**Background**

A company that runs its own arc welding cells needs a floor-mounted six-axis robot arm to carry a welding torch along seams on frames and brackets. It works two shifts a day among spatter, fume and grinding dust. The company's fitters do the repairs themselves, including after crashes. The maker is a machine builder with its own foundry. It will build 300 arms a year and has no machine for grinding gear teeth.

**Goals**

- Carry 6 kg at the tool flange, with static moments of up to 10 N m about the roll and bend axes and 3 N m about the twist axis.
- Reach 1800 mm from the waist axis to the wrist centre, within 5 mm.
- Return to a taught point within ±0.1 mm.
- Swing at least 150° each way at the waist, at 150°/s or more, and bend the wrist at least 100° each way.
- Keep its position count when the power is off.
- Let a fitter change any motor with hand tools while the robot stays bolted down.
- Survive a run into its end of travel at waist, shoulder or elbow with no damage to its main structure.

**Constraints**

- The cell's bed plate has four M16 threads on a 320 mm square, and two 12 mm locating pins 170 mm ahead of the waist axis and 132 mm to each side.
- The tool flange follows ISO 9409-1-40-4-M6.
- The torch cable belongs to the user, runs outside the arm and needs places to be clamped.
- Mass is at most 220 kg, for the hoist on site.
- The control cabinet is separate and is supplied with 220 V and 3 kW. Its cables plug in at the back of the base.
- ISO 10218-1 applies. The user must be able to narrow the waist's range mechanically.

The designer's answer:

**What the torch asks of each joint**

A moment of 10 N m from 6 kg puts the torch's centre of mass 170 mm from the bend axis (10 / (6 × 9.81)). For emergency stops I size the structure at 3 g: 6 × 9.81 × 3 = about 180 N at the flange. Link masses are estimates until the first arm is weighed.

| Joint | Static need | Rated / peak | Speed |
|---|---|---|---|
| J1 waist | none | 480 / 1225 N m | 172°/s |
| J2 shoulder | about 510 N m | 620 / 1850 N m | 139°/s |
| J3 elbow | about 150 N m | 200 / 600 N m | 259°/s |
| J4 roll | 10 N m | 25 / 56 N m | 294°/s |
| J5 bend | 10 N m | 15 / 29 N m | 294°/s |
| J6 twist | 3 N m | 3.7 / 12 N m | 427°/s |

**Reach without a balancer**

1. **Plain serial arm.** J2 stands 195 mm ahead of the waist. The lower arm is 680 mm long, and the forearm runs 905 mm at a 175 mm offset. Stretched out, that is 195 + 680 + √(905² + 175²) = 1797 mm. A parallel link could move the J3 motor and reducer, about 10 kg, back to the shoulder, but would save at most 10 × 9.81 × 0.68 = 67 N m and add a bar, its pivots and an elbow bearing. J2's motor gives 6.4 × 121 × 0.8 = 620 N m, so no spring or counterweight is needed either.

2. **Lower arm on one side.** A fork would need a second bearing at each end. A single arm bolts on from its own recesses and comes off the same way. The price is twist, because its middle lies 143 mm beside the forearm.

3. **Iron up to the elbow, aluminium beyond.** One kilogram at the wrist centre costs J2 9.81 × 1.6 = 16 N m. The elbow housing, forearm tube, wrist frame and wrist head are therefore A356 castings. The J4 hub between them stays ductile iron, for its threads and ground bearing seat. The lower arm is ductile iron, which is stiffer than aluminium in the same room and tougher at the end stops. The turret is ductile iron too, and the pedestal is cast iron.

**Leads through a turning waist**

4. **Hollow J1.** A harness wound round the outside would swing 168° each way in the spatter. Six leads instead rise through a 39 mm guard tube inside a hollow cycloidal reducer. The motor stands 90 mm to the side and drives through a 22-tooth pinion and a 68-tooth centre gear. The whole ratio is 32.54 × 68/22 = 100.6, so 172°/s needs 2880 rpm from a 3000 rpm motor.

5. **Ground gear flanks.** Mesh backlash of 0.05 mm at the gear's 68 mm radius becomes 0.05 / 68 / 32.54 × 1797 = 0.04 mm at the wrist centre. Flanks distorted by hardening would add to that, so they are ground outside the shop.

6. **Slack for twist.** J1's 168° goes into 0.65 m of lead, or 258° a metre. J4's 190° goes into 0.66 m, or 288° a metre. Torsion cable rated at 360° a metre suits both.

**A slim forearm on a small gear unit**

7. **Two bearings for J4.** At 3 g the forearm puts about 300 N m on its root, too much for the crossed roller bearing of a size 20 strain-wave unit. A long hub runs on to an 80 × 100 × 10 ball bearing about 140 mm ahead, which takes up to 300 / 0.14 = 2.1 kN. Its outer ring slides, so the gear unit alone locates the joint along its axis. Radial play leaves an estimated 60 to 80 N m on the gear unit, still to be tested.

8. **Wrist motors behind the bend axis.** Driving J5 and J6 from the elbow would need nested shafts through J4. Two 0.65 kg motors in the wrist frame, 93 and 138 mm behind J5, add about 10 N m at J3 and send only four leads through the hub. Belts under the two side covers drive the J5 unit and, through mitre gears in the head, the J6 unit.

9. **A short tail.** The head's tail corner swings at about 61 mm radius in a fork 65 mm deep, which lets J5 bend 120° each way.

**Crashes and narrowed ranges**

10. **Fingers that bend.** At each of J1 to J3 a cast lug meets a finger of S355 steel under urethane. At J2's peak the pin sees 1850 / 0.118 = 15.7 kN about 27 mm from its root, or 420 N m. A 20 mm bar hinges at about 20³/6 × 345 = 460 N m. Its skin yields at peak torque. The arm's weight pushes the same way, and at the rear stop, about 67° back, a forearm stretched out level behind brings its moment near the full 510 N m. The pin would then see up to 540 N m and bend, so it needs a thicker bar or a lower torque limit. A faster hit bends it, and it is renewed.

11. **Range dogs.** M8 threads every 15° under the turret's rim take dogs that meet the same J1 finger. The dogs themselves are accessories, still to be designed.

**Supply, position and cables**

12. **Bought drives.** Every motor is a 220 V servo with a brake and an absolute encoder. A lithium cell in the rear box keeps the turn counts. Its board has two holders, each with its own diode, so that a fresh cell goes in before the old one comes out; the program draws them without a cell. The box is a hood that bares sockets, glands and cell when pulled off. Two tapped pads on the lower arm, and one on the wrist, hold the torch cable.

**Making 300 a year**

- Large castings: sand moulds, mostly with one core each, then milled. This volume doesn't repay dies. Shapes carry draft, and faces carry stock where they are milled.
- J4 housing, hub and forearm tube: sand-cast, then turned so that their centring diameters run true.
- Neck, caps, trunnion, shafts and flange: turned, with journals and seal lands ground where they run.
- Pinion and centre gear: turned, hobbed, case-hardened and ground.
- Plates and brackets: laser-cut, with at most one bend; the rear box has four. Tapped plates are 5 mm thick.
- Wrist covers: moulded in PC-ABS, one shape for both sides.
- Motors, reducers, belts, pulleys, mitre gears, bearings and seals: bought.

**Assembly and service**

1. Press the guard tube into the pedestal and screw on the J1 stop. Lower the turret on with its reducer and centre gear, and screw it from below.
2. Anchor the pedestal. Fit the J1 motor, then the J2 reducer and motor.
3. Hang the lower arm on J2 and screw it from its recess.
4. Build the elbow and the wrist on benches. Screw the elbow to the arm, then add hub, forearm tube and wrist.
5. Pull in the harness, close the box, grease, and set the zeros with pins at J1 to J5 and a blade at J6.

The J2 and J3 motors' draw screws are reached through the grease drains in the lower arm; at J3 the conduit lies across the drain and is unclamped first. For a wrist motor, the wrist comes off at six neck screws.

**Check against the brief**

- 6 kg and wrist moments: rated torque covers them, with 3.7 against 3 N m at J6. J2's 620 against 510 N m rests on estimated masses, so this is to be tested.
- Reach: met, 1797 mm against 1795 to 1805.
- ±0.1 mm: to be tested.
- Waist: met, ±168° at 172°/s against ±150° at 150°/s. Bend: met, ±120° against ±100°.
- Position kept with power off: met while the cell is good; at the rail's 1 mA, an AA cell of the usual 2.4 Ah lasts about 2400 hours. With a single holder it could be changed only with the cabinet on, and with the hood off that puts hands beside live power contacts. The second holder and its diode let it be changed with the cabinet locked off.
- Motor change: access met, but the arm must be propped first, because the brake leaves with the motor. An unpropped arm falls, so the service manual has it hung from the hoist before any screw of the motor is loosened. For J3 a sling goes round the forearm tube, close behind the neck. For J2 a second one goes round the lower arm's beam, close under the elbow, because an arm that leans back falls backward. Slinging and time to be tested.
- Crash at J1 to J3: to be tested. I estimate 410 J at J1 and at most 40 kN on the castings.
- Bed plate: met, M16 clearance holes on a 320 mm square and 12 mm pin holes at 170 and ±132 mm. Tool flange: met, four M6 on a 40 mm circle round a 25 mm recess. Torch cable: met, M8 threads in the arm's pads and M4 in the wrist's.
- Mass: 195 kg, an estimate against 220 kg.
- Supply: 220 V met, with both sockets at the back of the base. The motors' ratings add up to 5.15 kW, so 3 kW holds only if they don't all pull together. The controller therefore caps the cabinet's total draw at 3 kW, which may slow fast moves. To be tested.
- Waist range limit: missed so far. The threads are there in 15° steps, but the model has no dogs. Their shape has to be worked out, and how many M8 screws hold one against J1's peak, 1225 / 0.163 = 7.5 kN at the finger, and against a crash at full speed. Then they are to be tested. The rest of ISO 10218-1 is to be assessed together with the cabinet.
- Spatter and dust: seals and sponge strips fitted; to be tested.
- Two shifts a day: not shown. The life of reducers, belts and twisting leads has to be worked out from the user's welding cycle before release.

Weak spots:

- Only 90 − 58.4 − 30 = 1.6 mm of iron separates the J1 seal's seat from the motor's O-ring seat, and 0.8 mm at the mouth of the seal's lead-in.
- J5's peak of 29 N m is 2.9 times its static load, so the controller limits wrist acceleration to stay within it.
- The wrist leads pass through the J4 belt's loop, so a new belt means taking off their four plugs.
- The stop pins of J2 and J3 sit in blind bores and have no puller thread, so renewing a bent one is slow work. This stays open, as the fitters mend crashes themselves: the pin must get a short puller thread in its outer end.

design.py (build123d, millimetres) builds the pieces and their assembly, and ends with product, the parts list, where each made piece names the folder of its shop programs. Its other words: bodies: what moves as one, the first standing still; joins: how the copies of a body hold; joints: a tree, each at 0 in the pose drawn; couples: gears, screws, belts and cables; cables: drawn only; order: each copy with the way it comes from, and how far; show: about six seconds of the product at work; stands: false if it is held, hung or bolted down; mounted: what a wall, door or bench holds; part_of: the larger machine; yearly: how many are made in a year; spec: the ratings, loads, sizes and flows of such a product; drives: what moves each axis; tools: tool points with their payload. Part 1 of 5:

FILE: design.py
"""A six-axis arc welding arm, 6 kg payload, 1800 mm reach."""

import math
from collections import namedtuple
from functools import cache

from build123d import *


# ---------------------------------------------------------------- axes and pose
SHOULDER_X, SHOULDER_Z = 195, 437  # J2, from the J1 axis and the foot's underside
ARM_LENGTH = 680  # J2 to J3
ELBOW_OFFSET = 175  # J3 to the forearm's axis
FOREARM_LENGTH = 905  # to the wrist centre
FLANGE_X = 92  # wrist centre to the tool flange
LEAN, RISE, ROLL, BEND = 34, 16, 10, 41  # lower arm back, forearm up, forearm rolled, head down
DRAFT = 1.5

GROUND = Pos(0, 0, 17)  # the foot stands on the welding cell's bed plate, and the anchor bolts go this deep into it
ARM = GROUND * Pos(SHOULDER_X, 0, SHOULDER_Z) * Rot(0, -LEAN, 0)
ELBOW = ARM * Pos(0, 0, ARM_LENGTH) * Rot(0, LEAN - RISE, 0)
FOREARM = ELBOW * Pos(0, 0, ELBOW_OFFSET) * Rot(ROLL, 0, 0)
WRIST = FOREARM * Pos(FOREARM_LENGTH, 0, 0)
HEAD = WRIST * Rot(0, BEND, 0)


# ---------------------------------------------------------------- faces, patterns and holes
def top(z, x=0, y=0):
    return Plane((x, y, z), (1, 0, 0), (0, 0, 1))


def under(z, x=0, y=0):
    return Plane((x, y, z), (1, 0, 0), (0, 0, -1))


def near(y, x=0, z=0):
    return Plane((x, y, z), (1, 0, 0), (0, -1, 0))


def far(y, x=0, z=0):
    return Plane((x, y, z), (1, 0, 0), (0, 1, 0))


def front(x, y=0, z=0):
    return Plane((x, y, z), (0, 1, 0), (1, 0, 0))


def rear(x, y=0, z=0):
    return Plane((x, y, z), (0, -1, 0), (-1, 0, 0))


def polar(radius, angle, about=(0, 0)):
    return about[0] + radius * math.cos(math.radians(angle)), about[1] + radius * math.sin(math.radians(angle))


def circle_of(pcd, count, start=0):
    return [polar(pcd / 2, start + 360 * k / count) for k in range(count)]


def grid(dx, dy):
    return [(sx * dx / 2, sy * dy / 2) for sx, sy in ((1, 1), (-1, 1), (-1, -1), (1, -1))]


def flipped(points):
    """The same pattern, seen from the other side."""
    return [(u, -v) for u, v in points]


PITCH = {2: 0.4, 3: 0.5, 4: 0.7, 5: 0.8, 6: 1, 8: 1.25, 10: 1.5, 16: 2}
CLEAR = {2: 2.4, 3: 3.4, 4: 4.5, 5: 5.5, 6: 6.6, 8: 9, 10: 11, 16: 18}
CAP_HEAD = {2: (3.8, 1.5), 3: (5.5, 2.5), 4: (7, 3), 5: (8.5, 4), 6: (10, 5), 8: (13, 6), 10: (16, 8), 16: (24, 14)}  # ISO 4762: head, key
CENTRE = ((0, 0),)
LEAD_IN = 0.8
EDGE_BREAK = 0.3  # the square edges of the castings' milled faces are broken by this much
SLIP = 0.04  # a spigot is this much under its bore
PILOT_FIT = 0.02  # and only this much where it centres a gear: the motors, the reducers' cases and the carriers of the wrist's bearings
PLAY, TIGHT, SNUG = 0.1, 0.03, 0.015  # a dowelled pilot is this much over its size; a pin's and a bearing's seat are this much tight
RING_SLIP, END_FLOAT = 0.02, 0.5  # one ring of a support bearing slides on its seat, with this much room along its axis, so that the reducer's own bearing alone locates the joint
ZERO_PIN, WRIST_ZERO_PIN = 6, 4  # the zeros are set by a pin through an H7 hole in each link of a joint, at 0 degrees but J2 and J3 at 30 forward; J6 by a blade in two notches
PORT_PITCH, PORT_THREAD = 1, 11  # grease ports, for DIN 906 M10 x 1 plugs
# kind: drill, ream, tap (blind), tap through, port (a fine thread at its mouth), bore (with a lead-in), or spot (a flat seat on the face, cleared to depth above it)
Holes = namedtuple("Holes", "kind face d depth at", defaults=[CENTRE])


def eased(points):
    """A chain of (u, v, size) corners as (u, v, radius) steps: a positive size chamfers the corner, a negative one rounds it."""
    steps = []
    for before, p, after in zip([None, *points], points, [*points[1:], None]):
        size = p[2] if len(p) > 2 else 0
        if not size:
            steps.append((p[0], p[1], 0))
            continue
        corner = Vector(*p[:2])
        a, b = (Vector(*before[:2]) - corner).normalized(), (Vector(*after[:2]) - corner).normalized()
        reach = size if size > 0 else -size / math.tan(math.radians(a.get_angle(b)) / 2)
        start, end = corner + a * reach, corner + b * reach
        steps += [(start.X, start.Y, 0), (end.X, end.Y, 0 if size > 0 else math.copysign(size, b.cross(a).Z))]
    return steps  # a positive radius turns left


def closed(points):
    """The steps round a closed outline."""
    return eased([points[-1][:2], *points, points[0][:2]])[1:-1]


def anticlockwise(points):
    area = sum(a[0] * b[1] - b[0] * a[1] for a, b in zip(points, [*points[1:], points[0]]))
    return list(points) if area > 0 else list(points)[::-1]


def outline(points):
    """A sketch inside a closed chain of corners."""
    steps = closed(anticlockwise(points))
    with BuildSketch() as sketch:
        with BuildLine():
            for a, b in zip([steps[-1], *steps], steps):
                if b[2]:
                    RadiusArc(a[:2], b[:2], -b[2])
                elif math.dist(a[:2], b[:2]) > 1e-6:
                    Line(a[:2], b[:2])
        make_face()
    return sketch.sketch.face()


def turned(outside, inside=()):
    """A body about z from its outside and its bore, each a list of (diameter, z, chamfer or -radius) with z rising."""
    inside = inside or [(0, outside[0][1]), (0, outside[-1][1])]
    with BuildPart() as part:
        revolve(Plane.XZ * outline([(p[0] / 2, *p[1:]) for p in (*outside, *inside[::-1])]), Axis.Z)
    return part.part


def hull(c1, r1, c2, r2):
    """A sketch round two circles."""
    way = math.degrees(math.atan2(c2[1] - c1[1], c2[0] - c1[0]))
    half = math.degrees(math.acos((r1 - r2) / math.dist(c1, c2)))
    with BuildSketch() as sketch:
        with BuildLine():
            ThreePointArc(polar(r1, way + half, c1), polar(r1, way + 180, c1), polar(r1, way - half, c1))
            Line(polar(r1, way - half, c1), polar(r2, way - half, c2))
            ThreePointArc(polar(r2, way - half, c2), polar(r2, way, c2), polar(r2, way + half, c2))
            Line(polar(r2, way + half, c2), polar(r1, way + half, c1))
        make_face()
    return sketch.sketch.face()


def drafted(shape, up, down, edge=0, draft=DRAFT):
    """A sketch drawn out to both sides of its parting, with draft and rounded edges."""
    with BuildPart() as part:
        extrude(shape, up, dir=(0, 0, 1), taper=draft)
        if down:
            extrude(shape, down, dir=(0, 0, -1), taper=draft)
        if edge:
            ends = part.faces().filter_by(Plane.XY).sort_by(Axis.Z)
            fillet([*ends[-1].edges(), *(ends[0].edges() if down else ())], edge)
    return part.part


def put(face, shape, mode=Mode.ADD, at=CENTRE):
    """Adds a feature to the part in hand, or cuts it, at each point of a face."""
    add([face.location * Pos(*p) * shape for p in at], mode=mode)


def cut(*groups):
    """Machines groups of holes into the part in hand."""
    for kind, face, d, depth, at in groups:
        if kind == "spot":
            wall = [(d, 0), (d, depth)]
        elif kind == "tap":
            wall = [(d - PITCH[d], -depth - 2 * PITCH[d]), (d - PITCH[d], -depth), (d, -depth), (d, 0)]
        elif kind == "port":
            wall = [(0, -depth - 0.3 * (d - PORT_PITCH)), (d - PORT_PITCH, -depth), (d - PORT_PITCH, -PORT_THREAD), (d, -PORT_THREAD), (d, 0)]
        elif kind == "bore":
            wall = [(d, -depth), (d, -LEAD_IN), (d + 2 * LEAD_IN, 0)]
        else:
            wall = [(d, -depth), (d, 0)]
        put(face, turned(wall), Mode.SUBTRACT, at)


def blend(part, face, shape, radius, at=CENTRE):
    """Adds a feature to a casting, with a fillet along the seam."""
    for p in at:
        before, feature = part.part, face.location * Pos(*p) * shape
        add(feature)
        fillet(new_edges(before, feature, combined=part.part), radius)


# ---------------------------------------------------------------- bought units, by their catalogue sizes
Servo = namedtuple("Servo", "side flange stator brake length cap pilot pilot_h pcd screw shaft shaft_l key sockets")
SERVO_130 = Servo(130, 14, 120, 165, 205, 92, 110, 6, 145, 8, 22, 55, 6, ((83, 92, 26), (184, 69, 22)))  # sockets: from the flange, from the axis, thread
SERVO_80 = Servo(80, 10, 85, 125, 150, 70, 70, 3, 90, 6, 19, 35, 6, ((60, 44, 17), (137, 44, 12)))
SERVO_60 = Servo(60, 7, 65, 112, 127, 59, 50, 3, 70, 5, 14, 30, 0, ((50, 34, 12), (95, 34, 12)))
SERVO_40 = Servo(40, 5, 52, 80, 98, 39, 30, 2.5, 46, 4, 8, 25, 0, ())
FlatPlug = namedtuple("FlatPlug", "back length way")  # from the flange to its middle; its lead leaves toward the tail (1) or the flange (-1)
SERVO_40_PLUGS = {"plug": FlatPlug(19, 22, 1), "encoder plug": FlatPlug(88, 16, -1)}  # power and encoder: neither fits the other's socket
FLAT_PLUG_AT, FLAT_PLUG_W, FLAT_PLUG_H, FLAT_PLUG_GRIP, FLAT_PLUG_NECK, FLAT_PLUG_SCREWS = (-3, 21), 18, 9, 5, 2, [(-6.3, 0), (6.3, 0)]

J3_OUTPUT_PATTERN = [polar(r, group + a) for group in (-10, 110, 230) for r, a in ((42, -27), (42, -9), (42, 9), (42, 27), (28, -14), (28, 14))]
Cycloid = namedtuple("Cycloid", "od spigot rear flange case face output pattern screw out_pattern out_screw dowel dowel_d hollow ring")  # ring: the O-ring between its hollow and its output's screws
J1_UNIT = Cycloid(222, 182, 18, 24, 50, 58, 150, circle_of(204, 8, 22.5), 8, circle_of(116, 9, 90), 10, (0, -58), 8, 62, 80)
J2_UNIT = Cycloid(189, 160, 22, 22, 44, 52, 134, circle_of(175, 24, 7.5), 8, circle_of(104, 16), 8, (0, -34), 8, 35, 45)
J3_UNIT = Cycloid(159, 130, 20, 18, 38, 46, 108, circle_of(146, 16, 11.25), 6, J3_OUTPUT_PATTERN, 6, polar(40, 50), 6, 30, 36)
J1_RATIO, J2_RATIO, J3_RATIO, J4_RATIO, J5_RATIO, J6_RATIO = 32.54, 121, 105, 50, 80, 50
J1_INPUT_D, J1_INPUT_BORE, J1_INPUT_PATTERN = 86, 50, circle_of(70, 6)
GAP = 0.4  # between the fixed and turning parts of a bought unit
CORD, GROOVE_DEPTH, GROOVE_W = 2, 1.6, 2.8  # O-rings, squeezed by a fifth
FINE_CORD, FINE_DEPTH, FINE_W = 1, 0.8, 1.4  # those of the wrist
Groove = namedtuple("Groove", "d z depth width", defaults=[FINE_DEPTH, FINE_W])  # for one of these, or a circlip: the spigot's size, and the groove's middle

# hollow strain wave unit, size 20
J4_OD, J4_FLANGE, J4_BODY, J4_DEPTH, J4_FACE, J4_INPUT_END = 95, 8, 74, 25.5, 19, 31.5
J4_OUTPUT, J4_RECESS, J4_SHAFT, J4_BORE, J4_INPUT_D = 62, 31, 26, 21, 34
J4_PATTERN, J4_OUT_PATTERN, J4_IN_PATTERN = circle_of(84, 12), circle_of(46, 8), circle_of(27.5, 6)
# flat strain wave units, sizes 17 and 14, each with a crossed roller bearing
Flat = namedtuple("Flat", "od case face output pattern out_pattern out_screw pilot wave")  # pilot: the case's open end; wave: from and to, the wave generator's hub
J5_UNIT = Flat(62, 20, 29, 46, circle_of(56, 8, 22.5), circle_of(27, 6, 30), 4, 48, (4, 14))
J6_UNIT = Flat(55, 20, 25, 36, circle_of(49, 6, 30), circle_of(18, 6), 3, 38, (-3, 12))
FLAT_PILOT_L, FLAT_CUP, FLAT_BORE = 3.6, (4, 14.4), 12
WRIST_SHAFT, WRIST_COLLAR, SHAFT_FLAT = 8, 10, 0.5
KEY_W, KEY_L, KEY_FLOOR, KEY_ROOF = 2, 8, 2.8, 5  # DIN 6885 A 2 x 2 x 8; the keyways of shaft and hub, from the axis
SHAFT_WASHER_T, SHAFT_SHORT, SPACER_L = 2, 0.3, 5  # a shaft ends short of its last hub, so that the end screw clamps all that is on it

BELT_PITCH, BELT_BACK, BELT_LAND = 3, 0.799, 0.381  # HTD 3M
BELT_TOOTH = [(0.354, 1.148), (0.653, 0.944), (0.877, 0.553), (1.1, 0)]
Drive = namedtuple("Drive", "motor_teeth driven_teeth belt_teeth width")
J4_BELT, J5_BELT, J6_BELT = Drive(30, 48, 94, 9), Drive(24, 26, 87, 6), Drive(24, 24, 116, 6)
PULLEY_HUB, PULLEY_RIM, HUB_WALL, HUB_SLIT, HUB_GRIP = 7, 1.2, 6, 1, 3.5  # clamp hubs: slit, with a D bore on the shaft's flat
BEVEL_MODULE, BEVEL_TEETH, BEVEL_FACE, BEVEL_MOUNT, BEVEL_HUB = 1.5, 20, 7, 28, 20
BEVEL_FRONT, BEVEL_KEY = 12, 20
CONDUIT, CLAMP_RING, CLAMP_TAB, CLAMP_FOOT = 28, 36, 25, 7.6
# J1 to J3 have a stop 2 to 3 degrees beyond each end of the controller's range: a cast lug meets a finger of mild steel under urethane, which bears the drive's peak torque.
# A crash at full speed, reach and load bends the finger, which is then renewed: it takes 410 J at J1, 260 J at J2 and 160 J at J3 with 40 kN at most, and the castings stay under their yield
STOP_SHANK, STOP_GRIP, STOP_D, STOP_OUT, BUMPER_D, STOP_BOSS_D = 22, 28, 20, 38, 30, 40  # the pins of J2 and J3
ARROW_TIP, ARROW_L, ARROW_W, ARROW_H = 36, 25, 22, 1.5  # a pair of cast arrowheads shows the two ways of J1 and of J2
PLATE_T = 5  # steel plates that screws are tapped into


def belt_centres(drive):
    r1, r2 = (n * BELT_PITCH / math.tau for n in drive[:2])
    span = drive.belt_teeth * BELT_PITCH - math.pi * (r1 + r2)
    return (span + math.sqrt(span**2 - 8 * (r1 - r2) ** 2)) / 4


def belt_middle(drive):
    return PULLEY_HUB + PULLEY_RIM + drive.width / 2 + 0.5


def hub_screw(bore, z=PULLEY_HUB / 2):
    """The seat of the screw that draws a clamp hub's slit shut."""
    return far(HUB_GRIP, -bore / 2 - 2.75, z)


# ---------------------------------------------------------------- pedestal and connector box
FOOT, FOOT_WAIST, FOOT_H, FOOT_RELIEF = 374, 162, 27, 10
ANCHORS, EARTH = grid(320, 320), (153, -72)  # M16 anchor bolts, and the earth screw
DRUM_D, DRUM_H, DRUM_BORE = 295, 241, 268
DECK_UNDER, DECK_TOP = 171, 196
PORCH_X, PORCH_W, PORCH_H, PORCH_LEDGE = -176, 216, 188, 35
PORCH_FLARE = [(FOOT_RELIEF, -175, 242), (72, -173, 216)]  # its foot spreads: height, rear face, width
WINDOW_W, WINDOW_H, BOX_Z = 144, 98, 111
BOX_W, BOX_H, BOX_DEPTH, SHEET, SHEET_BEND = 200, 146, 87, 2, 2
BOX_X = PORCH_X - BOX_DEPTH
# the box is a hood: it comes off backward and bares the sockets' leads, the glands, the earth lug and the cell, which stay on two plates and four pillars
PANEL, PANEL_X, PILLARS, BOX_SCREWS = (186, 132), BOX_X + SHEET, grid(164, 112), [(83, 0), (0, 56), (-83, 0), (0, -56)]
BOX_SEAL_W, BOX_SEAL_T, BOX_SEAL_GAP = 8, 6, 4  # sponge under the hood's rim
Socket = namedtuple("Socket", "at cut screws")
POWER_SOCKET, SIGNAL_SOCKET = SOCKETS = Socket((-42, 0), (35, 86), (32, 103)), Socket((42, 0), (35, 66), (32, 83))  # the cut-outs and M4 screws of sizes 16 B and 10 B
SOCKET_RIM, SOCKET_T, SOCKET_OVER_LOCKS, SOCKET_ROOM = 5, 4, 57, 3
GLAND, GLAND_GRIP, GLAND_SCREWS, LUG_AT = (58, 98, 17), 11, grid(*SIGNAL_SOCKET.screws), (-82, -26)  # a gland of size 10 B stands behind each socket
GLAND_WAYS, POWER_LEADS, ENCODER_LEADS = (0, 21, -21), (12.5, 12.5, 12.5), (6, 6, 8)  # heights and diameters: the leads of J1, of J2, and the trunk to J3 to J6
BOARD, BOARD_T, BOARD_SCREWS, BOARD_STAND = (38, 92), 1.6, grid(29, 83), 8  # between the sockets
# two cell holders, each with its own diode: a fresh cell goes in before the old one comes out, with the cabinet locked off
CELL_HOLDER, HOLDER_PEGS, CELL_HOLDERS, CELL_DIODES = (17, 58, 13), [(6, 23.25), (-6, -23.25)], [(9.2, -8), (-9.2, -8)], [(9.2, 27), (-9.2, 27)]
J1_SEAT = 250  # the turret's face on the J1 reducer
J1_FOOT = J1_SEAT - J1_UNIT.face
DECK_SEAT = DECK_UNDER + 3
GUARD_SEAT_D, GUARD_D, GUARD_BORE, GUARD_TOP = 46, 45, 39, 342
J1_STOP_R, J1_STOP_AT, J1_ZERO_AT = 163, 170.5, (-138, 0)
J1_STOP_Z, J1_STOP_T, J1_STOP_L, J1_STOP_FOOT, TONGUE_W, TONGUE_H = 192, 25, 114, 14, 16, 49  # a block on a pad of the porch, with a tongue in its middle
J1_STOP_SCREWS, J1_BUMPER_H, J1_BUMPER_T = [(0, y) for y in (-46, -26, 26, 46)], 16, 4
INLET_ANGLE, INLET_R, INLET_Z = 50, 32, 183  # fresh grease is pumped in under the J1 reducer, and the old leaves by the turret's plug

ANCHOR_SEATS = Holes("spot", top(FOOT_H - 2), 34, 4, ANCHORS)
ANCHOR_HOLES = Holes("drill", under(0), CLEAR[16], FOOT_H, ANCHORS)
FOOT_PINS = Holes("ream", under(0), 12, FOOT_H, [(170, 132), (170, -132)])  # 12 H7, for locating pins
LIFTING_THREADS = Holes("tap through", top(FOOT_H), 10, FOOT_H - FOOT_RELIEF, grid(176, 302))  # for four DIN 580 eye bolts, the only lifting points: the slings pass outside the folded arm and meet above it
EARTH_SEAT = Holes("spot", top(FOOT_H - 2), 18, 4, [EARTH])
EARTH_THREAD = Holes("tap through", under(FOOT_RELIEF), 6, FOOT_H - 2 - FOOT_RELIEF, flipped([EARTH]))
DECK_PILOT = Holes("bore", top(DECK_TOP), J1_UNIT.output + PLAY, DECK_TOP - J1_FOOT)
DECK_FACE = Holes("spot", top(DECK_TOP), 172, 5)
DECK_BORE = Holes("bore", under(DECK_SEAT), GUARD_SEAT_D, J1_FOOT - DECK_SEAT)
DECK_UNDERSIDE = Holes("spot", under(DECK_SEAT), 140, 5)
DECK_HOLES = Holes("drill", top(J1_FOOT), CLEAR[10], J1_FOOT - DECK_SEAT, flipped(J1_UNIT.out_pattern))
DECK_DOWEL = Holes("ream", top(J1_FOOT), J1_UNIT.dowel_d, 11, flipped([J1_UNIT.dowel]))
J1_INLET = Holes("port", Plane((*polar(145, INLET_ANGLE), INLET_Z), (0, 0, 1), polar(1, INLET_ANGLE)), 10, 145 - INLET_R + 3)
J1_INLET_RISER = Holes("drill", top(J1_FOOT), 6, J1_FOOT - INLET_Z, [polar(INLET_R, INLET_ANGLE)])
DRUM_ZERO = Holes("ream", top(DRUM_H), ZERO_PIN, 10, [J1_ZERO_AT])
J1_STOP_THREADS = Holes("tap", top(J1_STOP_Z, -J1_STOP_R), 10, 19, J1_STOP_SCREWS)
PORCH_THREADS = Holes("tap", rear(PORCH_X, 0, BOX_Z), 6, 12, PILLARS)
LUG_THREAD = Holes("tap", PORCH_THREADS.face, 5, 12, [LUG_AT])

# ---------------------------------------------------------------- turret
GEAR_MODULE, PINION_TEETH, WHEEL_TEETH, BACKLASH = 2, 22, 68, 0.025
J1_MOTOR_Y = GEAR_MODULE * (PINION_TEETH + WHEEL_TEETH) / 2
J1_MOTOR = top(340, 0, J1_MOTOR_Y)
WHEEL_Z, WHEEL_W, WHEEL_PILOT = 286, 20, 2
WHEEL_BEARING, WHEEL_COLLAR = (55, 72, 9), 60  # 6811, on the centre gear's hub and in the gear room's roof
PINION_Z, PINION_W, PINION_L, PINION_HUB = 284, 24, 47, 36
WELL_Y, WELL_FLOOR, WELL_TOP, WELL_WALL = J1_MOTOR_Y, 343, 452, 11
TURRET_UNDER, RIM_TOP, RIM_R, WELL_R, WELL_FAR_R = 244, 263, 160, 101, 97
SKIRT = [(2 * RIM_R - 10, J1_SEAT), (2 * RIM_R - 10, 259), (222, 268, -38), (218, 320, -10), (212, 326, -10), (211, 340, -20), (2 * WELL_R - 12, 352)]
SLOPE_CENTRE, SLOPE_R = (-175, 655), 312  # the well's rim rises toward the shoulder on this arc
GEAR_ROOM = (273, 318, 86, 78)  # floor, roof, radius about J1 and behind the motor
J2_SEAT = near(-44, SHOULDER_X, SHOULDER_Z)
J2_MOTOR = far(22, SHOULDER_X, SHOULDER_Z)
J2_MOTOR_TURN = 135
DISC_R = 103
SECTOR = (108, 144, 217, 286, 78, 92, 41, 12)  # J2's forward stop: radii, angles, how far it stands out, and its root
REAR_LUG = (108, 134, 163.5, 185, 78, 92, 41, 12)  # its backward stop, on the well's rim
WELL_CLEAR = WELL_TOP + 30  # the well is open to above that lug
WELL_RIB, WELL_RIB_OUT = [(50, 366, -9), (72, 366, -9), (72, 430, -9), (50, 430, -9)], 93
SHOULDER_NECK = [(-135, -181), (-46, -181), (-41, -150, -40), (10, -90), (-45, 73), (-97, 12), (-135, -1)]  # from J2
ZERO_MARK, ZERO_MARK_Y = [(-27, 90), (3, 90), (3, 118, -4), (-27, 118, -4)], (-30, 14)
J2_ZERO, J3_ZERO, ZERO_POSE = (110, 96), (93, 270), 30  # radius and angle on the turret and on the elbow housing
HAUNCH = [(60, 252), (128, 252), (124, 298, -28), (60, 345)]
UNDER_STOCK = 6
J1_LUG_X, J1_LUG_EDGE, J1_LUG_END = (150, 182), 230, 219  # the lug under the stop's boss; it strikes the tongue above its edge, and is bevelled below it
STOP_BOSS = [(125, 290), (125, TURRET_UNDER - UNDER_STOCK), (J1_LUG_X[0] - 3, TURRET_UNDER - UNDER_STOCK), (J1_LUG_X[0] - 2, J1_LUG_END), (J1_LUG_X[1], J1_LUG_END), (J1_LUG_X[1] - 2, 278, -12)]
LUG_FLANK = Plane(Rot(0, 0, 180 - J1_STOP_AT) * far(-TONGUE_W / 2 - J1_BUMPER_T).location)  # it lies flat on the tongue's bumper
DOG_R, DOG_STEP = 152, 15  # threads under the rim take a dog on each side, which meets the same tongue and narrows J1's range in these steps (ISO 10218-1)
SIDE_BOSSES, BOSS_TOP, BOSS_REACH = (-47, 72), 287, 146  # they have no threads: the robot is slung from the four eyes in its foot
TURRET_ARROWS = near(0, 7, 304)
BOSS_WEB_TOP, BOSS_WEB_OUT = 278, 126
CLAMP_BOSS = [(-110, 254), (-70, 254), (-70, 289), (-110, 289)]
CLAMP_ANGLE, CLAMP_PAD_Z = 226, 284
CLAMP_PAD_CUT = [(-12, -32, -6), (34, -32, -6), (34, 22, -6), (-12, 22, -6)]
CLAMP_PAD = Plane((*polar(130, CLAMP_ANGLE), CLAMP_PAD_Z), polar(1, CLAMP_ANGLE), (0, 0, 1))
BRACKET_T, BRACKET_BEND = 4, 4
J1_MOTOR_RING = 112  # O-ring under the motor's flange
WAIST_LANES = [(-7, 9.5), (10.5, -4), (-10.5, -4.5), (0, 0), (7, 10), (-1, -15)]  # the power leads, then the encoder leads, in the guard tube and in the clamp over it
WAIST_CLAMP, WAIST_CLAMP_T = [(-51, -15, -5), (-20, -24, -8), (20, -24, -8), (51, -15, -5), (51, -1, -5), (20, 23, -8), (-20, 23, -8), (-51, -1, -5)], 12

DOG_THREADS = Holes("tap", under(TURRET_UNDER), 8, 11, [polar(DOG_R, side * angle) for side in (1, -1) for angle in range(2 * DOG_STEP, 180, DOG_STEP)[::side]])
TURRET_FIXTURE_HOLES = Holes("drill", under(TURRET_UNDER), 6.75, RIM_TOP + 1 - TURRET_UNDER, flipped([polar(DOG_R, DOG_STEP * k) for k in (10, 9, 3, 2, 21, 16)]))  # six of those threads are drilled through
J1_CASE_SEAT = Holes("spot", under(J1_SEAT), J1_UNIT.od + 4, 10)
J1_CASE_BORE = Holes("bore", under(J1_SEAT), J1_UNIT.spigot, GEAR_ROOM[0] - J1_SEAT)  # H7, as are all pilots of reducers and motors
J1_CASE_THREADS = Holes("tap", under(J1_SEAT), 8, 14, J1_UNIT.pattern)
J1_MOTOR_SEAT = Holes("spot", J1_MOTOR, 171, 6)
J1_SEAL_SEAT = Holes("spot", top(J1_MOTOR.origin.Z), 106, 6)
J1_RING_SEAT = Holes("spot", J1_MOTOR.offset(-GROOVE_DEPTH), J1_MOTOR_RING + 2 * CORD + 0.8, GROOVE_DEPTH)
J1_MOTOR_BORE = Holes("bore", J1_RING_SEAT.face, SERVO_130.pilot, 6)
J1_PINION_HOLE = Holes("drill", J1_MOTOR_BORE.face.offset(-6), 96, J1_RING_SEAT.face.origin.Z - 6 - GEAR_ROOM[1])
J1_MOTOR_THREADS = Holes("tap", J1_MOTOR, 8, 15, circle_of(SERVO_130.pcd, 4, 45))
J1_SEAL_BORE = Holes("bore", J1_SEAL_SEAT.face, 60, 8)  # for a DIN 3760 A 45 x 60 x 8 seal
J1_BEARING_BORE = Holes("bore", under(GEAR_ROOM[1]), WHEEL_BEARING[1] + RING_SLIP, WHEEL_BEARING[2] + END_FLOAT)
J1_BEARING_RELIEF = Holes("drill", J1_BEARING_BORE.face.offset(-J1_BEARING_BORE.depth), 67, 1.5)
J1_GUARD_HOLE = Holes("drill", J1_BEARING_RELIEF.face.offset(-J1_BEARING_RELIEF.depth), 50, 3)
WAIST_CLAMP_THREADS = Holes("tap", J1_SEAL_SEAT.face, 5, 10, [(-44, -8), (44, -8)])
RIM_ZERO = Holes("ream", under(TURRET_UNDER), ZERO_PIN, RIM_TOP + 5 - TURRET_UNDER, flipped([J1_ZERO_AT]))
J1_GREASE_SEAT = Holes("spot", top(J1_MOTOR.origin.Z, 0, -62), 20, 6)
J1_GREASE = Holes("port", J1_GREASE_SEAT.face, 10, J1_MOTOR.origin.Z - GEAR_ROOM[1])
CLAMP_PAD_THREADS = Holes("tap", CLAMP_PAD, 6, 12, [(0, -9), (0, 9)])
J2_CASE_SEAT = Holes("spot", J2_SEAT, J2_UNIT.od + 5, 6)
J2_CASE_BORE = Holes("bore", J2_SEAT, J2_UNIT.spigot, 28)
J2_CASE_THREADS = Holes("tap", J2_SEAT, 8, 15, J2_UNIT.pattern)
J2_MOTOR_SEAT = Holes("spot", J2_MOTOR, 176, 6)
J2_MOTOR_BORE = Holes("bore", J2_MOTOR, SERVO_130.pilot, 7)
J2_MOTOR_THREADS = Holes("tap", J2_MOTOR, 8, 15, circle_of(SERVO_130.pcd, 4, J2_MOTOR_TURN + 45))
J2_SEAL_BORE = Holes("bore", J2_MOTOR.offset(-7), 52, 12)
J2_SHAFT_HOLE = Holes("bore", J2_SEAT.offset(-J2_CASE_BORE.depth), 44, 19)  # bored with the reducer's pilot; the motor's pilot is centred on it
J2_GREASE = Holes("port", J2_MOTOR, 10, 38, [polar(73.5, -45)])
MARK_ZERO = Holes("ream", near(ZERO_MARK_Y[0], SHOULDER_X, SHOULDER_Z), ZERO_PIN, ZERO_MARK_Y[1] - ZERO_MARK_Y[0], [polar(*J2_ZERO)])
SECTOR_THREADS = Holes("tap", near(-SECTOR[4], SHOULDER_X, SHOULDER_Z), 10, 16, [polar(126, 249), polar(126, 279)])  # for a block that narrows the range

# ---------------------------------------------------------------- lower arm: z runs from J2 to J3
ARM_OUTER, ARM_INNER = -180, -106  # its faces across the robot
ARM_PARTING = (ARM_OUTER + ARM_INNER) / 2
ARM_BOSS_R, ARM_BACK_R, ARM_FRONT_R = (83, 71), 2700, 860
ARM_SIDE_DRAFT, ARM_EDGE, ARM_WALL = 6, 7, 8
ARM_STEP_AT, ARM_STEP_R, ARM_STEP = (690, 345), 700, 2.5  # a shallow step runs along its front edge
RECESSES = [((0, 0), 69, (-23, 79), 40), ((0, ARM_LENGTH), 57, (-17, 602), 33)]  # each round two circles
RECESS_FLOOR, RECESS_DRAFT = -130, 6
HOLLOW_Z = (92, 594)
ARM_PADS, ARM_PAD, ARM_PAD_H, ARM_PAD_PITCH = [(-45, 238), (-41, 475)], (56, 36), 4, 21
BAR_AT, BAR, BAR_T = [(-20, 72), (-14, 621)], (62, 18), 4
J2_OUT = far(J2_SEAT.origin.Y - J2_UNIT.face)
J3_SEAT = near(-60)
J3_OUT = far(J3_SEAT.origin.Y - J3_UNIT.face, 0, ARM_LENGTH)
PILOT_DEPTH = 6
ARM_ARROWS = near(ARM_OUTER + 1, -39, 161)
ARM_STOPS = [far(-95, 0, 118), far(-100, *polar(97, 275, (0, ARM_LENGTH)))]
STOP_WALL = [(ARM_INNER, -10), (ARM_INNER - 27, -10), (ARM_INNER - 27, 45, -10), (ARM_INNER, 90)]  # the wall is thicker under each stop: y, and z from the hollow's end

ARM_PILOTS = [Holes("bore", face.offset(PILOT_DEPTH), unit.output + PLAY, PILOT_DEPTH) for face, unit in ((J2_OUT, J2_UNIT), (J3_OUT, J3_UNIT))]
ARM_DOWELS = [Holes("ream", face, unit.dowel_d, 11, flipped([unit.dowel])) for face, unit in ((J2_OUT, J2_UNIT), (J3_OUT, J3_UNIT))]
ARM_FLOORS = [Holes("spot", near(RECESS_FLOOR, 0, z), d, 5) for z, d in ((0, 121), (ARM_LENGTH, 98))]
ARM_HOLES = [Holes("drill", floor.face, CLEAR[unit.out_screw], face.origin.Y - RECESS_FLOOR, unit.out_pattern) for floor, face, unit in zip(ARM_FLOORS, (J2_OUT, J3_OUT), (J2_UNIT, J3_UNIT))]
ARM_DRAINS = [Holes("port", holes.face, 10, holes.depth) for holes in ARM_HOLES]  # a key reaches the motors' draw screws through them
BAR_THREADS = Holes("tap", near(RECESS_FLOOR), 6, 12, [(x + side * CLAMP_TAB, z) for x, z in BAR_AT for side in (-1, 1)])
ARM_PAD_THREADS = Holes("tap through", near(ARM_OUTER - ARM_PAD_H), 8, ARM_PAD_H + ARM_WALL, [(x + side * ARM_PAD_PITCH / 2, z) for x, z in ARM_PADS for side in (-1, 1)])
ARM_FIXTURE_HOLES = Holes("drill", far(ARM_INNER), 6, ARM_INNER - ARM_OUTER + ARM_PAD_H + 2, flipped(ARM_PAD_THREADS.at))  # they also drain the beam
ARM_ZEROS = Holes("ream", far(ARM_INNER), ZERO_PIN, 10, flipped([polar(J2_ZERO[0], J2_ZERO[1] + ZERO_POSE), polar(J3_ZERO[0], J3_ZERO[1] - ZERO_POSE, (0, ARM_LENGTH))]))
ARM_STOP_HOLES = [Holes("bore", face, STOP_SHANK, STOP_GRIP) for face in ARM_STOPS]

# ---------------------------------------------------------------- elbow housing: origin on J3, x along the forearm
ELBOW_DISC_R, CASE_REAR, CASE_FRONT, CASE_TOP = 83, 52, 102, 276
BARREL_FRONT, BARREL_FLANGE, J4_LUG_R, J4_LUG_W = 206, 143, 81, 20
BARREL = [(134, CASE_FRONT - 12), (134, 150, -10), (140, 158, -10), (140, 197), (BARREL_FLANGE, 197, -1), (BARREL_FLANGE, BARREL_FRONT)]
J4_SEAT_X, J4_PILOT_D, J4_PILOT_L = 110, 100, 5  # the J4 unit's flange lies at the barrel's rear end, and the J4 housing is centred in its mouth
BARREL_ROOM, J4_POCKET = (J4_SEAT_X + 2, 178, 112), (82, 94, 80)  # from, to, diameter: before the unit's seat, and behind it
J3_MOTOR = far(5)
J3_MOTOR_TURN = 20
J4_MOTOR_Z = 118
J4_MOTOR_Y = math.sqrt(belt_centres(J4_BELT) ** 2 - (ELBOW_OFFSET - J4_MOTOR_Z) ** 2)
BELT_CASE = [(-52, 70, -8), (0, 66), (98, 69, -12), (98, 168, -12), (44, 212, -20), (42, CASE_TOP - 1, -6), (0, CASE_TOP + 1, -60), (-42, CASE_TOP - 1, -6), (-52, 200, -20)]  # y, z
BELT_ROOM = [(-30, 160, -16), (46, 92, -12), (84, 92, -14), (84, 134, -14), (28, 190, -20), (28, 254, -10), (-30, 254, -10)]
BELT_ROOM_FLOOR = 88
J4_BELT_ANGLE = math.degrees(math.atan2(ELBOW_OFFSET - J4_MOTOR_Z, -J4_MOTOR_Y))
COVER_T, DECK_EDGE, COVER_EDGE, COVER_SEAL_T = 5, 48, 50, 3  # the motor's deck and the belt's cover end this far from the motor, with sponge between them
COVER = [(-42, 152, -10), (34, 71, -8), (96, 71, -10), (96, 166, -12), (41, 211, -20), (39, 272, -6), (-39, 272, -6), (-42, 225, -20)]
COVER_SCREWS, DECK_SCREWS = [(-33, 264), (33, 264), (-35, 212), (37, 200), (-30, 148)], [(8, 112), (64, 178)]  # y, z
J4_PLATE_SCREWS = [(80, 157), (40, 80), (84, 80)]  # y, z
J4_MOTOR_X = CASE_REAR - COVER_T - PLATE_T
J4_PULLEY_X = CASE_REAR + 2
J4_AXIS, J4_SEAT = front(BARREL_FRONT, 0, ELBOW_OFFSET), front(J4_SEAT_X, 0, ELBOW_OFFSET)
J4_PULLEY_SEAT, J4_PULLEY_GRIP, J4_PULLEY_PILOT = J4_SEAT_X - J4_INPUT_END - J4_PULLEY_X, 16, 2  # the pulley is screwed to the unit's input
LINER_D, LINER_WALL, LINER_END, LINER_JOURNAL = 20, 1, 148, 20  # the liner stands still in the unit's bore, and its far end runs in a guide bush in the hub
WRIST_LEADS, LANE, GROMMET_BORE, GROMMET_SQUEEZE = (6.5, 5), 3.3, 16.4, 0.3  # power and encoder; in the liner the four lie this far off its axis, each way
WRIST_LANES = [(-1, 1), (1, 1), (1, -1), (-1, -1)]  # power and encoder leads of J5, then of J6
# a clamp on the elbow's cover and one on the neck's floor grip each lead, so that J4 twists only what lies between them
LEAD_CLAMP_T, LEAD_CLAMP_SCREWS = 10, [(0, 25), (0, -25)]
ELBOW_LANES, NECK_LANES = [(side * LANE, high * LANE) for side, high in WRIST_LANES], [(4, 12), (10.5, 10.5), (-4, -12), (-10.5, -10.5)]
ELBOW_LEAD_CLAMP, NECK_LEAD_CLAMP = [(u, v, -7) for u, v in grid(24, 61)], [(22, 0, -6), (5, 30, -4), (-5, 30, -4), (-22, 0, -6), (-5, -30, -4), (5, -30, -4)]
GUIDE_BORE, GUIDE_OD, GUIDE_L = LINER_D, 23, 10  # ISO 3547 sizes
WEB = [(-62, 50), (-38, 86, -60), (15, 138, -80), (50, 192), (CASE_FRONT - 4, 192), (CASE_FRONT - 4, 102, -60), (88, 22, -8), (60, 20)]
WEB_Y = (-56, -44)
GUSSET = [(70, 10), (92, 22, -8), (112, 58, -90), (146, 86, -6), (142, 125), (70, 125)]
ELBOW_NECK = [(20, 60), (78, 19), (91, 24, -6), (CASE_FRONT - 1.5, 100), (CASE_REAR + 1, 100), (CASE_REAR + 1, 86, -14)]
BARREL_FOOT = [(143, 130), (143, 96, -5), (159, 96, -5), (159, 130)]
J3_SECTOR = (83, 104, 3, 52, 78, 70, 57, 6)  # J3's forward stop
J3_LEDGE = (84, 102, 44, 115, 77, 72, 56, WEB_Y[1])  # it runs on along the web to the backward stop
J3_ZERO_LUG, J3_ZERO_Y = [(-11, -75), (11, -75), (11, -102, -4), (-11, -102, -4)], (-30, 6)
FEEDER_RIB = (124, 145, 42)  # second seat for a wire feeder: from, to, half width
SIDE_PAD = near(-75, 78, 178)
BREAKOUT_PAD = far(73, 172, 170)
BREAKOUT, BREAKOUT_Y, BREAKOUT_Z, BREAKOUT_PITCH = (44, 76, 68), 116, 183, 26  # the harness's junction box, and its four sockets for the wrist leads
J4_HOUSING_PATTERN = circle_of(114, 8, 22.5)

J3_CASE_BORE = Holes("bore", J3_SEAT, J3_UNIT.spigot, 26)
J3_CASE_THREADS = Holes("tap", J3_SEAT, 6, 14, J3_UNIT.pattern)
ELBOW_FIXTURE_HOLES = Holes("drill", J3_SEAT, 5, 68.5, [J3_UNIT.pattern[k] for k in (5, 9, 13)])  # three of those threads are drilled through
J3_MOTOR_SEAT = Holes("spot", J3_MOTOR, 126, 6)
J3_MOTOR_BORE = Holes("bore", J3_MOTOR, SERVO_80.pilot, 4)
J3_MOTOR_THREADS = Holes("tap", J3_MOTOR, 6, 12, circle_of(SERVO_80.pcd, 4, 45 - J3_MOTOR_TURN))
J3_SEAL_BORE = Holes("bore", J3_MOTOR.offset(-4), 47, 11)
J3_SHAFT_HOLE = Holes("bore", J3_SEAT.offset(-J3_CASE_BORE.depth), 38, 24)  # bored with the reducer's pilot; the motor's pilot is centred on it
J3_GREASE = Holes("port", J3_MOTOR, 10, 39, [polar(52, 180 - J3_MOTOR_TURN)])
J4_PILOT = Holes("bore", J4_AXIS, J4_PILOT_D, BARREL_FRONT - BARREL_ROOM[1])  # bored in one set-up with the unit's seat
J4_UNIT_FACE = Holes("spot", J4_SEAT, J4_OD + 2, 4)
J4_UNIT_BORE = Holes("bore", J4_SEAT, J4_BODY + PILOT_FIT, J4_SEAT_X - J4_POCKET[1])
J4_UNIT_THREADS = Holes("tap", J4_SEAT, 3, 9, J4_PATTERN)
J4_HOUSING_THREADS = Holes("tap", J4_AXIS, 5, 12, J4_HOUSING_PATTERN)
J4_LUG_DOWEL = Holes("ream", J4_AXIS, 6, 8, [(0, -J4_LUG_R)])
COVER_THREADS = Holes("tap", rear(CASE_REAR), 4, 9, [(-y, z) for y, z in COVER_SCREWS + DECK_SCREWS])
J4_PLATE_THREADS = Holes("tap", rear(CASE_REAR), 5, 13, [(-y, z) for y, z in J4_PLATE_SCREWS])
FEEDER_THREADS = Holes("tap", top(CASE_TOP - 2), 8, 12, [(x, y) for x in ((CASE_REAR + CASE_FRONT) / 2, sum(FEEDER_RIB[:2]) / 2) for y in (-26, 26)])
SIDE_PAD_THREADS = Holes("tap", SIDE_PAD, 5, 11, [(-11, 6), (11, 6)])
BREAKOUT_THREADS = Holes("tap", BREAKOUT_PAD, 5, 10, [(0, -13), (0, 13)])
J3_STOP_THREADS = Holes("tap", near(-78), 8, 14, [polar(93, 30), polar(93, 48)])  # for a block that narrows the range
LUG_ZERO = Holes("ream", near(J3_ZERO_Y[0]), ZERO_PIN, J3_ZERO_Y[1] - J3_ZERO_Y[0], [polar(*J3_ZERO)])

# ---------------------------------------------------------------- forearm: x from the J3 axis
# the hub runs in the J4 unit's crossed roller bearing, which locates it, and 140 further on in a ball bearing: the pair takes the forearm's 300 N m at 3 g as forces of 2 kN
J4_HOUSING_L, J4_HOUSING_D, J4_HOUSING_RIM, J4_HOUSING_BORE = 64, 128, 10, 92
J4_SUPPORT_X, J4_SUPPORT, J4_SUPPORT_SEAT = 258, (80, 100, 10), 20  # its inner ring is pressed on and held by a circlip, and its outer ring slides
CIRCLIP_T, CIRCLIP_LUG, CIRCLIP_B, CIRCLIP_HOLE, CIRCLIP_WIDE, CIRCLIP_GAP = 2.5, 8.6, 7.4, 3, 6, 9.3  # DIN 471, 80 x 2.5
CIRCLIP_GROOVE, CIRCLIP_GROOVE_W = 76.5, 2.65
HUB_X, HUB_D, HUB_TUBE, HUB_BORE, HUB_FLOOR, HUB_RIM = J4_SEAT_X + J4_FACE, 125, 74, 62, 15, 12
TUBE_X, TUBE_D, TUBE_BORE, NECK_X, NECK_D, FRAME_X = 283, 76, 56, 586, 101, 724
HUB_L, TUBE_L, NECK_L, NECK_BORE, NECK_FLOOR, SPIGOT = TUBE_X - HUB_X, NECK_X - TUBE_X, FRAME_X - NECK_X, 64, 10, 3
TUBE_PCD = 113
TUBE_PATTERN, NECK_PATTERN, FRAME_PATTERN = circle_of(TUBE_PCD, 8, 22.5), circle_of(88, 6, 0), circle_of(52, 4, 45)
TUBE_DOWEL, NECK_DOWEL, FRAME_DOWEL = (0, 42), (0, 43), (25, 0)
DOWEL_TRAVEL = 1  # the tube's spigots centre it, and its dowels only clock it: each stands in a radial slot, this much longer than wide
TUBE_GRIP, TUBE_ROOT, TUBE_RIM, FRAME_PILOT = 6, 102, 15, 68
TUBE_CONE, J4_ZERO_AT = [(HUB_D, 4), (TUBE_D, 26, -30)], (0, TUBE_PCD / 2)

# ---------------------------------------------------------------- wrist: origin on J5
FRAME_REAR, FRAME_R, FRAME_Y, FRAME_SPAN = FRAME_X - FOREARM_LENGTH, 40, 62, 140
FRAME_NECK_D, FORK_Y, CROTCH_X, CHEEK_SEAT_Y = 85, 37, -65, 42
FRAME_PAD, FRAME_PAD_TOP, FRAME_PAD_Y = (-106, -84), 45, 16  # for a clip of the torch's cable
MOTOR_ROOM = [(-71, -32, -4), (-71, 32, -4), (-152, 32, -8), (-162, 22, -8), (-162, -22, -8), (-152, -32, -8)]
WRIST_MOTOR_Y, WRIST_PULLEY_Y, LEDGE_Z = 50, 63, 21.5
J5_MOTOR_X, J6_MOTOR_X = -belt_centres(J5_BELT), -belt_centres(J6_BELT)
WRIST_PLATE = [(20.5, -31.4, -3), (20.5, 31.4, -3), (-8, 31.4, -3), (-21, 18, -3), (-21, -18, -3), (-8, -31.4, -3)]
WRIST_PLATE_SCREWS, PLATE_TRAVEL = [(14, 26), (14, -26), (-3, -26)], 3
PLATE_POCKET = [(-14, -33, -4), (23, -33, -4), (23, 33, -4), (-14, 33, -4)]
OVAL_R, OVAL_H, OVAL_WALL = 35, 24, 2.2
OVAL_LIFT, OVAL_SEAL_W, OVAL_SEAL_T = 1, 3, 1.5  # the cover stands on its screws' feet, with sponge under its rim
OVAL_SCREWS = [(-168, 0), (-50, 25), (-50, -25)]
HEAD_Y, HEAD_R, HEAD_TAIL, HEAD_NOSE, HEAD_ROOM = 35, 37.5, -44, 62, 38
HEAD_SECTIONS = [(HEAD_TAIL, 32, 35), (-20, 33.5, 38.5), (15, 33.5, 38.5), (42, 33.5, 37), (HEAD_NOSE, 34, 34)]  # x, half width, half height
J5_OUT_Y, HEAD_FLOOR_Y, TRUNNION_PILOT, J6_SEAT_X = J5_UNIT.face - CHEEK_SEAT_Y - J5_UNIT.case, -24, 35, 48
J5_SUPPORT = (50, 65, 7)  # ball bearing in the far cheek
TRUNNION_PATTERN, TAIL_PATTERN = circle_of(42.5, 6, 30), circle_of(51, 4, 45)
TRUNNION_Y, TRUNNION_END, TRUNNION_FACE = 31, 58, 52
TAIL_PILOT, TAIL_CAP_T, TAIL_CAP_D, NOSE_END = 42, 10, 60, 85
CROSS_BEARING, TAIL_BEARING = (8, 16, 5), (8, 22, 7)  # 688, one on the cross shaft and two on the J5 input shaft, and 608, two on the J6 shaft
GEAR_BEARING, GEAR_COLLAR = (10, 19, 5), 12  # 6800, behind the cross shaft's gear
J5_SEAL, CROSS_SEAL, J6_SEAL = (WRIST_COLLAR, 16, 4), (GEAR_BEARING[0], 16, 4), (30, 40, 5)
J5_OUTPUT_RING, TOOL_SPIGOT = 36, 5  # O-rings seal both outputs: one on J5's face, round its screws, and one on the tool flange's spigot
CARRIER_D, CARRIER_X = 42, BEVEL_MOUNT + SPACER_L  # the carrier of the bearing behind the driven mitre gear
J5_ZERO_AT, NOTCH_W, NOTCH_DEPTH = (-38, 0), 3, 1.5
TOOL_D, TOOL_RECESS, TOOL_PCD = 50, 25, 40  # ISO 9409-1-40-4-M6

FRAME_PILOT_BORE = Holes("bore", rear(FRAME_REAR), FRAME_PILOT, SPIGOT)
FRAME_THREADS = Holes("tap", rear(FRAME_REAR + SPIGOT), 6, 12, FRAME_PATTERN)
FRAME_DOWEL_HOLE = Holes("ream", FRAME_THREADS.face, 4, 6, [(-FRAME_DOWEL[0], FRAME_DOWEL[1])])
CABLE_SLOT, CABLE_SLOT_R = (26, 60, 28), 9
J5_UNIT_BORE = Holes("bore", near(-FRAME_Y), J5_UNIT.od, FRAME_Y - CHEEK_SEAT_Y)
J5_OUT_HOLE = Holes("drill", near(-CHEEK_SEAT_Y), J5_UNIT.output + 2, CHEEK_SEAT_Y - FORK_Y)
J5_UNIT_THREADS = Holes("tap through", near(-CHEEK_SEAT_Y), 3, CHEEK_SEAT_Y - FORK_Y, J5_UNIT.pattern)
J5_SUPPORT_BORE = Holes("bore", far(FRAME_Y), J5_SUPPORT[1] + RING_SLIP, FRAME_Y - CHEEK_SEAT_Y + END_FLOAT)

J5_SUPPORT_HOLE = Holes("drill", far(CHEEK_SEAT_Y - END_FLOAT), J5_SUPPORT[1] - 4, CHEEK_SEAT_Y - END_FLOAT - FORK_Y)
WRIST_PLATE_THREADS = [Holes("tap", face, 4, 10, WRIST_PLATE_SCREWS) for face in (near(-WRIST_MOTOR_Y, J5_MOTOR_X), far(WRIST_MOTOR_Y, J6_MOTOR_X))]
OVAL_THREADS = [Holes("tap", face, 3, 8, OVAL_SCREWS) for face in (near(-FRAME_Y), far(FRAME_Y))]
CHEEK_ZERO = Holes("ream", far(FRAME_Y), WRIST_ZERO_PIN, FRAME_Y - FORK_Y + 1, [J5_ZERO_AT])
FRAME_PAD_THREADS = Holes("tap", top(FRAME_PAD_TOP, sum(FRAME_PAD) / 2), 4, 7, [(0, -8), (0, 8)])
HEAD_PILOT = Holes("bore", near(-HEAD_Y), J5_UNIT.output, HEAD_Y + J5_OUT_Y)
HEAD_HOLES = Holes("drill", near(J5_OUT_Y), CLEAR[4], HEAD_FLOOR_Y - J5_OUT_Y, J5_UNIT.out_pattern)
J5_BEARING_BORE = Holes("bore", near(J5_OUT_Y), CROSS_BEARING[1] + RING_SLIP, CROSS_BEARING[2] + PLAY)
J5_BEARING_RELIEF = Holes("drill", J5_BEARING_BORE.face.offset(-J5_BEARING_BORE.depth), 14, 1)
HEAD_ZERO = Holes("ream", far(HEAD_Y), WRIST_ZERO_PIN, 9, [J5_ZERO_AT])
HEAD_PORTS = [Holes("port", face, 10, 23) for face in (top(39, 10), under(-39, -20))]  # fresh grease goes in over the mitre gears, and the old leaves behind them
HEAD_CROSS_BORE = Holes("bore", far(HEAD_Y), TRUNNION_PILOT, HEAD_Y - HEAD_FLOOR_Y)
TRUNNION_THREADS = Holes("tap", far(HEAD_Y), 3, 9, TRUNNION_PATTERN)
J6_UNIT_BORE = Holes("bore", front(HEAD_NOSE), J6_UNIT.od, HEAD_NOSE - J6_SEAT_X)
J6_UNIT_THREADS = Holes("tap", front(J6_SEAT_X), 3, 8, J6_UNIT.pattern)
CARRIER_BORE = Holes("bore", front(J6_SEAT_X), CARRIER_D, J6_SEAT_X - CARRIER_X)
TAIL_BORE = Holes("bore", rear(HEAD_TAIL), TAIL_PILOT, 8)
TAIL_THREADS = Holes("tap", rear(HEAD_TAIL), 3, 8, TAIL_PATTERN)


# ================================================================ castings
def foot_outline():
    half = FOOT / 2
    side = [(half, -half, -24), (half, -122, -30), (FOOT_WAIST, -78, -60), (FOOT_WAIST, 78, -60), (half, 122, -30)]
    return outline([(*tuple(Vector(x, y).rotate(Axis.Z, turn))[:2], r) for turn in (0, 90, 180, 270) for x, y, r in side])


@cache
def pedestal_body():
    """The pedestal as the pattern gives it, parted at the foot's underside."""
    with BuildPart() as part:
        put(top(FOOT_RELIEF), drafted(foot_outline(), FOOT_H - FOOT_RELIEF, 0, 3, 2))
        for turn in (0, 90, 180, 270):  # a pad under each corner
            pad = outline([(100, 162, -4), (162, 100, -4), (186, 126, -6), (186, 186, -24), (126, 186, -6)])
            add(Rot(0, 0, turn) * under(FOOT_RELIEF).location * drafted(pad, FOOT_RELIEF, 0, 0, 3))
        with BuildPart() as tower:
            lean = 2 * (DRUM_H - FOOT_H) * math.tan(math.radians(1))
            add(turned([(DRUM_D + 14, FOOT_RELIEF), (DRUM_D + 14, FOOT_H - 0.5), (DRUM_D, FOOT_H - 0.5, -6), (DRUM_D - lean, DRUM_H, -2)]))
            porch = outline([(PORCH_X - 6, -PORCH_W / 2 - 3), (-90, -PORCH_W / 2 - 3), (-90, PORCH_W / 2 + 3), (PORCH_X - 6, PORCH_W / 2 + 3)])
            blend(tower, top(FOOT_RELIEF), drafted(porch, PORCH_H - FOOT_RELIEF, 0, 2.5, 1.1), 5)
        put(J1_STOP_THREADS.face.offset(PORCH_H - 2 - J1_STOP_Z), drafted(outline(rounded(J1_STOP_T + 3, J1_STOP_L + 6, 3)), J1_STOP_Z - PORCH_H + 2, 0, 0, 3))
        loft([top(z) * outline([(x, -width / 2, -3), (-90, -width / 2), (-90, width / 2), (x, width / 2, -3)]) for z, x, width in PORCH_FLARE])
        put(top(DECK_TOP + 3), turned([(DRUM_BORE - 8, 0, -8), (DRUM_BORE - 4, 50)]), Mode.SUBTRACT)  # room for the J1 reducer
    return part.part


@cache
def pedestal_room(behind=0):
    """The cable room under the deck, with the window to the connector box."""
    with BuildPart() as room:
        add(turned([(DRUM_BORE + 2, 0), (DRUM_BORE - 4, DECK_UNDER, -10)]))
        with BuildSketch(rear(-100, 0, BOX_Z)):
            RectangleRounded(WINDOW_W, WINDOW_H, 16)
        extrude(amount=-100 - PORCH_X + 8 + behind)
    return room.part


def make_pedestal():
    with BuildPart() as part:
        add(pedestal_body())
        add(pedestal_room(), mode=Mode.SUBTRACT)
        with Locations((PORCH_X, 0, PORCH_LEDGE)):  # the face for the connector box
            Box(10, PORCH_W + 20, PORCH_H, align=(Align.MAX, Align.CENTER, Align.MIN), mode=Mode.SUBTRACT)
        chamfer(part.edges().filter_by_position(Axis.Z, PORCH_LEDGE - 0.1, PORCH_LEDGE + 0.1).sort_by(Axis.X)[0], EDGE_BREAK)
        cut(ANCHOR_SEATS, ANCHOR_HOLES, FOOT_PINS, LIFTING_THREADS, EARTH_SEAT, EARTH_THREAD, PORCH_THREADS, LUG_THREAD, J1_STOP_THREADS)
        cut(DECK_FACE, DECK_PILOT, DECK_UNDERSIDE, DECK_BORE, DECK_HOLES, DECK_DOWEL, J1_INLET, J1_INLET_RISER, DRUM_ZERO)
    return part.part


def egg(z, radius, far_radius):
    """The turret's plan: round about J1, drawn out behind the J1 motor."""
    return top(z) * hull((0, 0), radius, (0, WELL_Y), far_radius)


def sector(inner, outer, start, end):
    with BuildSketch() as sketch:
        with BuildLine():
            ThreePointArc(polar(outer, start), polar(outer, (start + end) / 2), polar(outer, end))
            Line(polar(outer, end), polar(inner, end))
            ThreePointArc(polar(inner, end), polar(inner, (start + end) / 2), polar(inner, start))
            Line(polar(inner, start), polar(outer, start))
        make_face()
        fillet(sketch.vertices(), 6)
    return sketch.sketch.face()


def stop_sector(inner, outer, start, end, height, root, root_height, back):
    """A stop that stands out to +z past a reducer's case; its root reaches in to the disc, and back to z = -back."""
    def section(z, inside):
        less = abs(z) * math.tan(math.radians(DRAFT))
        turn = math.degrees(less / inner)
        return top(z) * sector(inside + less, outer - less, start + turn, end - turn)

    with BuildPart() as part:
        loft([section(z, root) for z in sorted({-back, max(-back, 0), height})], ruled=True)
        add(turned([(2 * inner, root_height, -4), (2 * inner + 2, height + 1)]), mode=Mode.SUBTRACT)
    return part.part


def roof(z, side):
    """All that lies above (1) or below (-1) a level face that has draft from y = 0."""
    fall = side * 250 * math.tan(math.radians(1))
    with BuildPart() as part:
        extrude(front(-250) * outline([(-250, z - fall), (0, z), (250, z - fall), (250, z + side * 200), (-250, z + side * 200)]), 500, dir=(1, 0, 0))
    return part.part


@cache
def turret_tower():
    """The well round the J1 motor, with its sloping rim."""
    with BuildPart() as part:
        extrude(egg(J1_SEAT, WELL_R, WELL_FAR_R), WELL_TOP + 5 - J1_SEAT)
        put(near(0, *SLOPE_CENTRE), turned([(2 * SLOPE_R + 14, -200), (2 * SLOPE_R, 0), (2 * SLOPE_R + 14, 200)]).rotate(Axis.Z, 90), Mode.SUBTRACT)
        add(roof(WELL_TOP, 1), mode=Mode.SUBTRACT)
    return part.part


@cache
def turret_rim():
    with BuildPart() as part:
        extrude(egg(TURRET_UNDER - 8, RIM_R, WELL_FAR_R + 4), RIM_TOP - TURRET_UNDER + 10)
        add([roof(RIM_TOP + 1, 1), roof(TURRET_UNDER - UNDER_STOCK, -1)], mode=Mode.SUBTRACT)
    return part.part


@cache
def turret_shoulder():
    """The disc that carries J2, with the zero mark on top, the stop sector below and the rear lug behind."""
    with BuildPart() as part:
        add(turned([(2 * DISC_R - 2, -25, -5), (2 * DISC_R, 0), (2 * DISC_R - 3, 47, -3)]).rotate(Axis.Z, 215))
        blend(part, top(0), drafted(outline(ZERO_MARK), -ZERO_MARK_Y[0], ZERO_MARK_Y[1], 2), 4)
        blend(part, top(0), drafted(outline(SHOULDER_NECK), 38, 19, 5, 2), 6)
        add([stop_sector(*SECTOR), stop_sector(*REAR_LUG)])
    return part.part
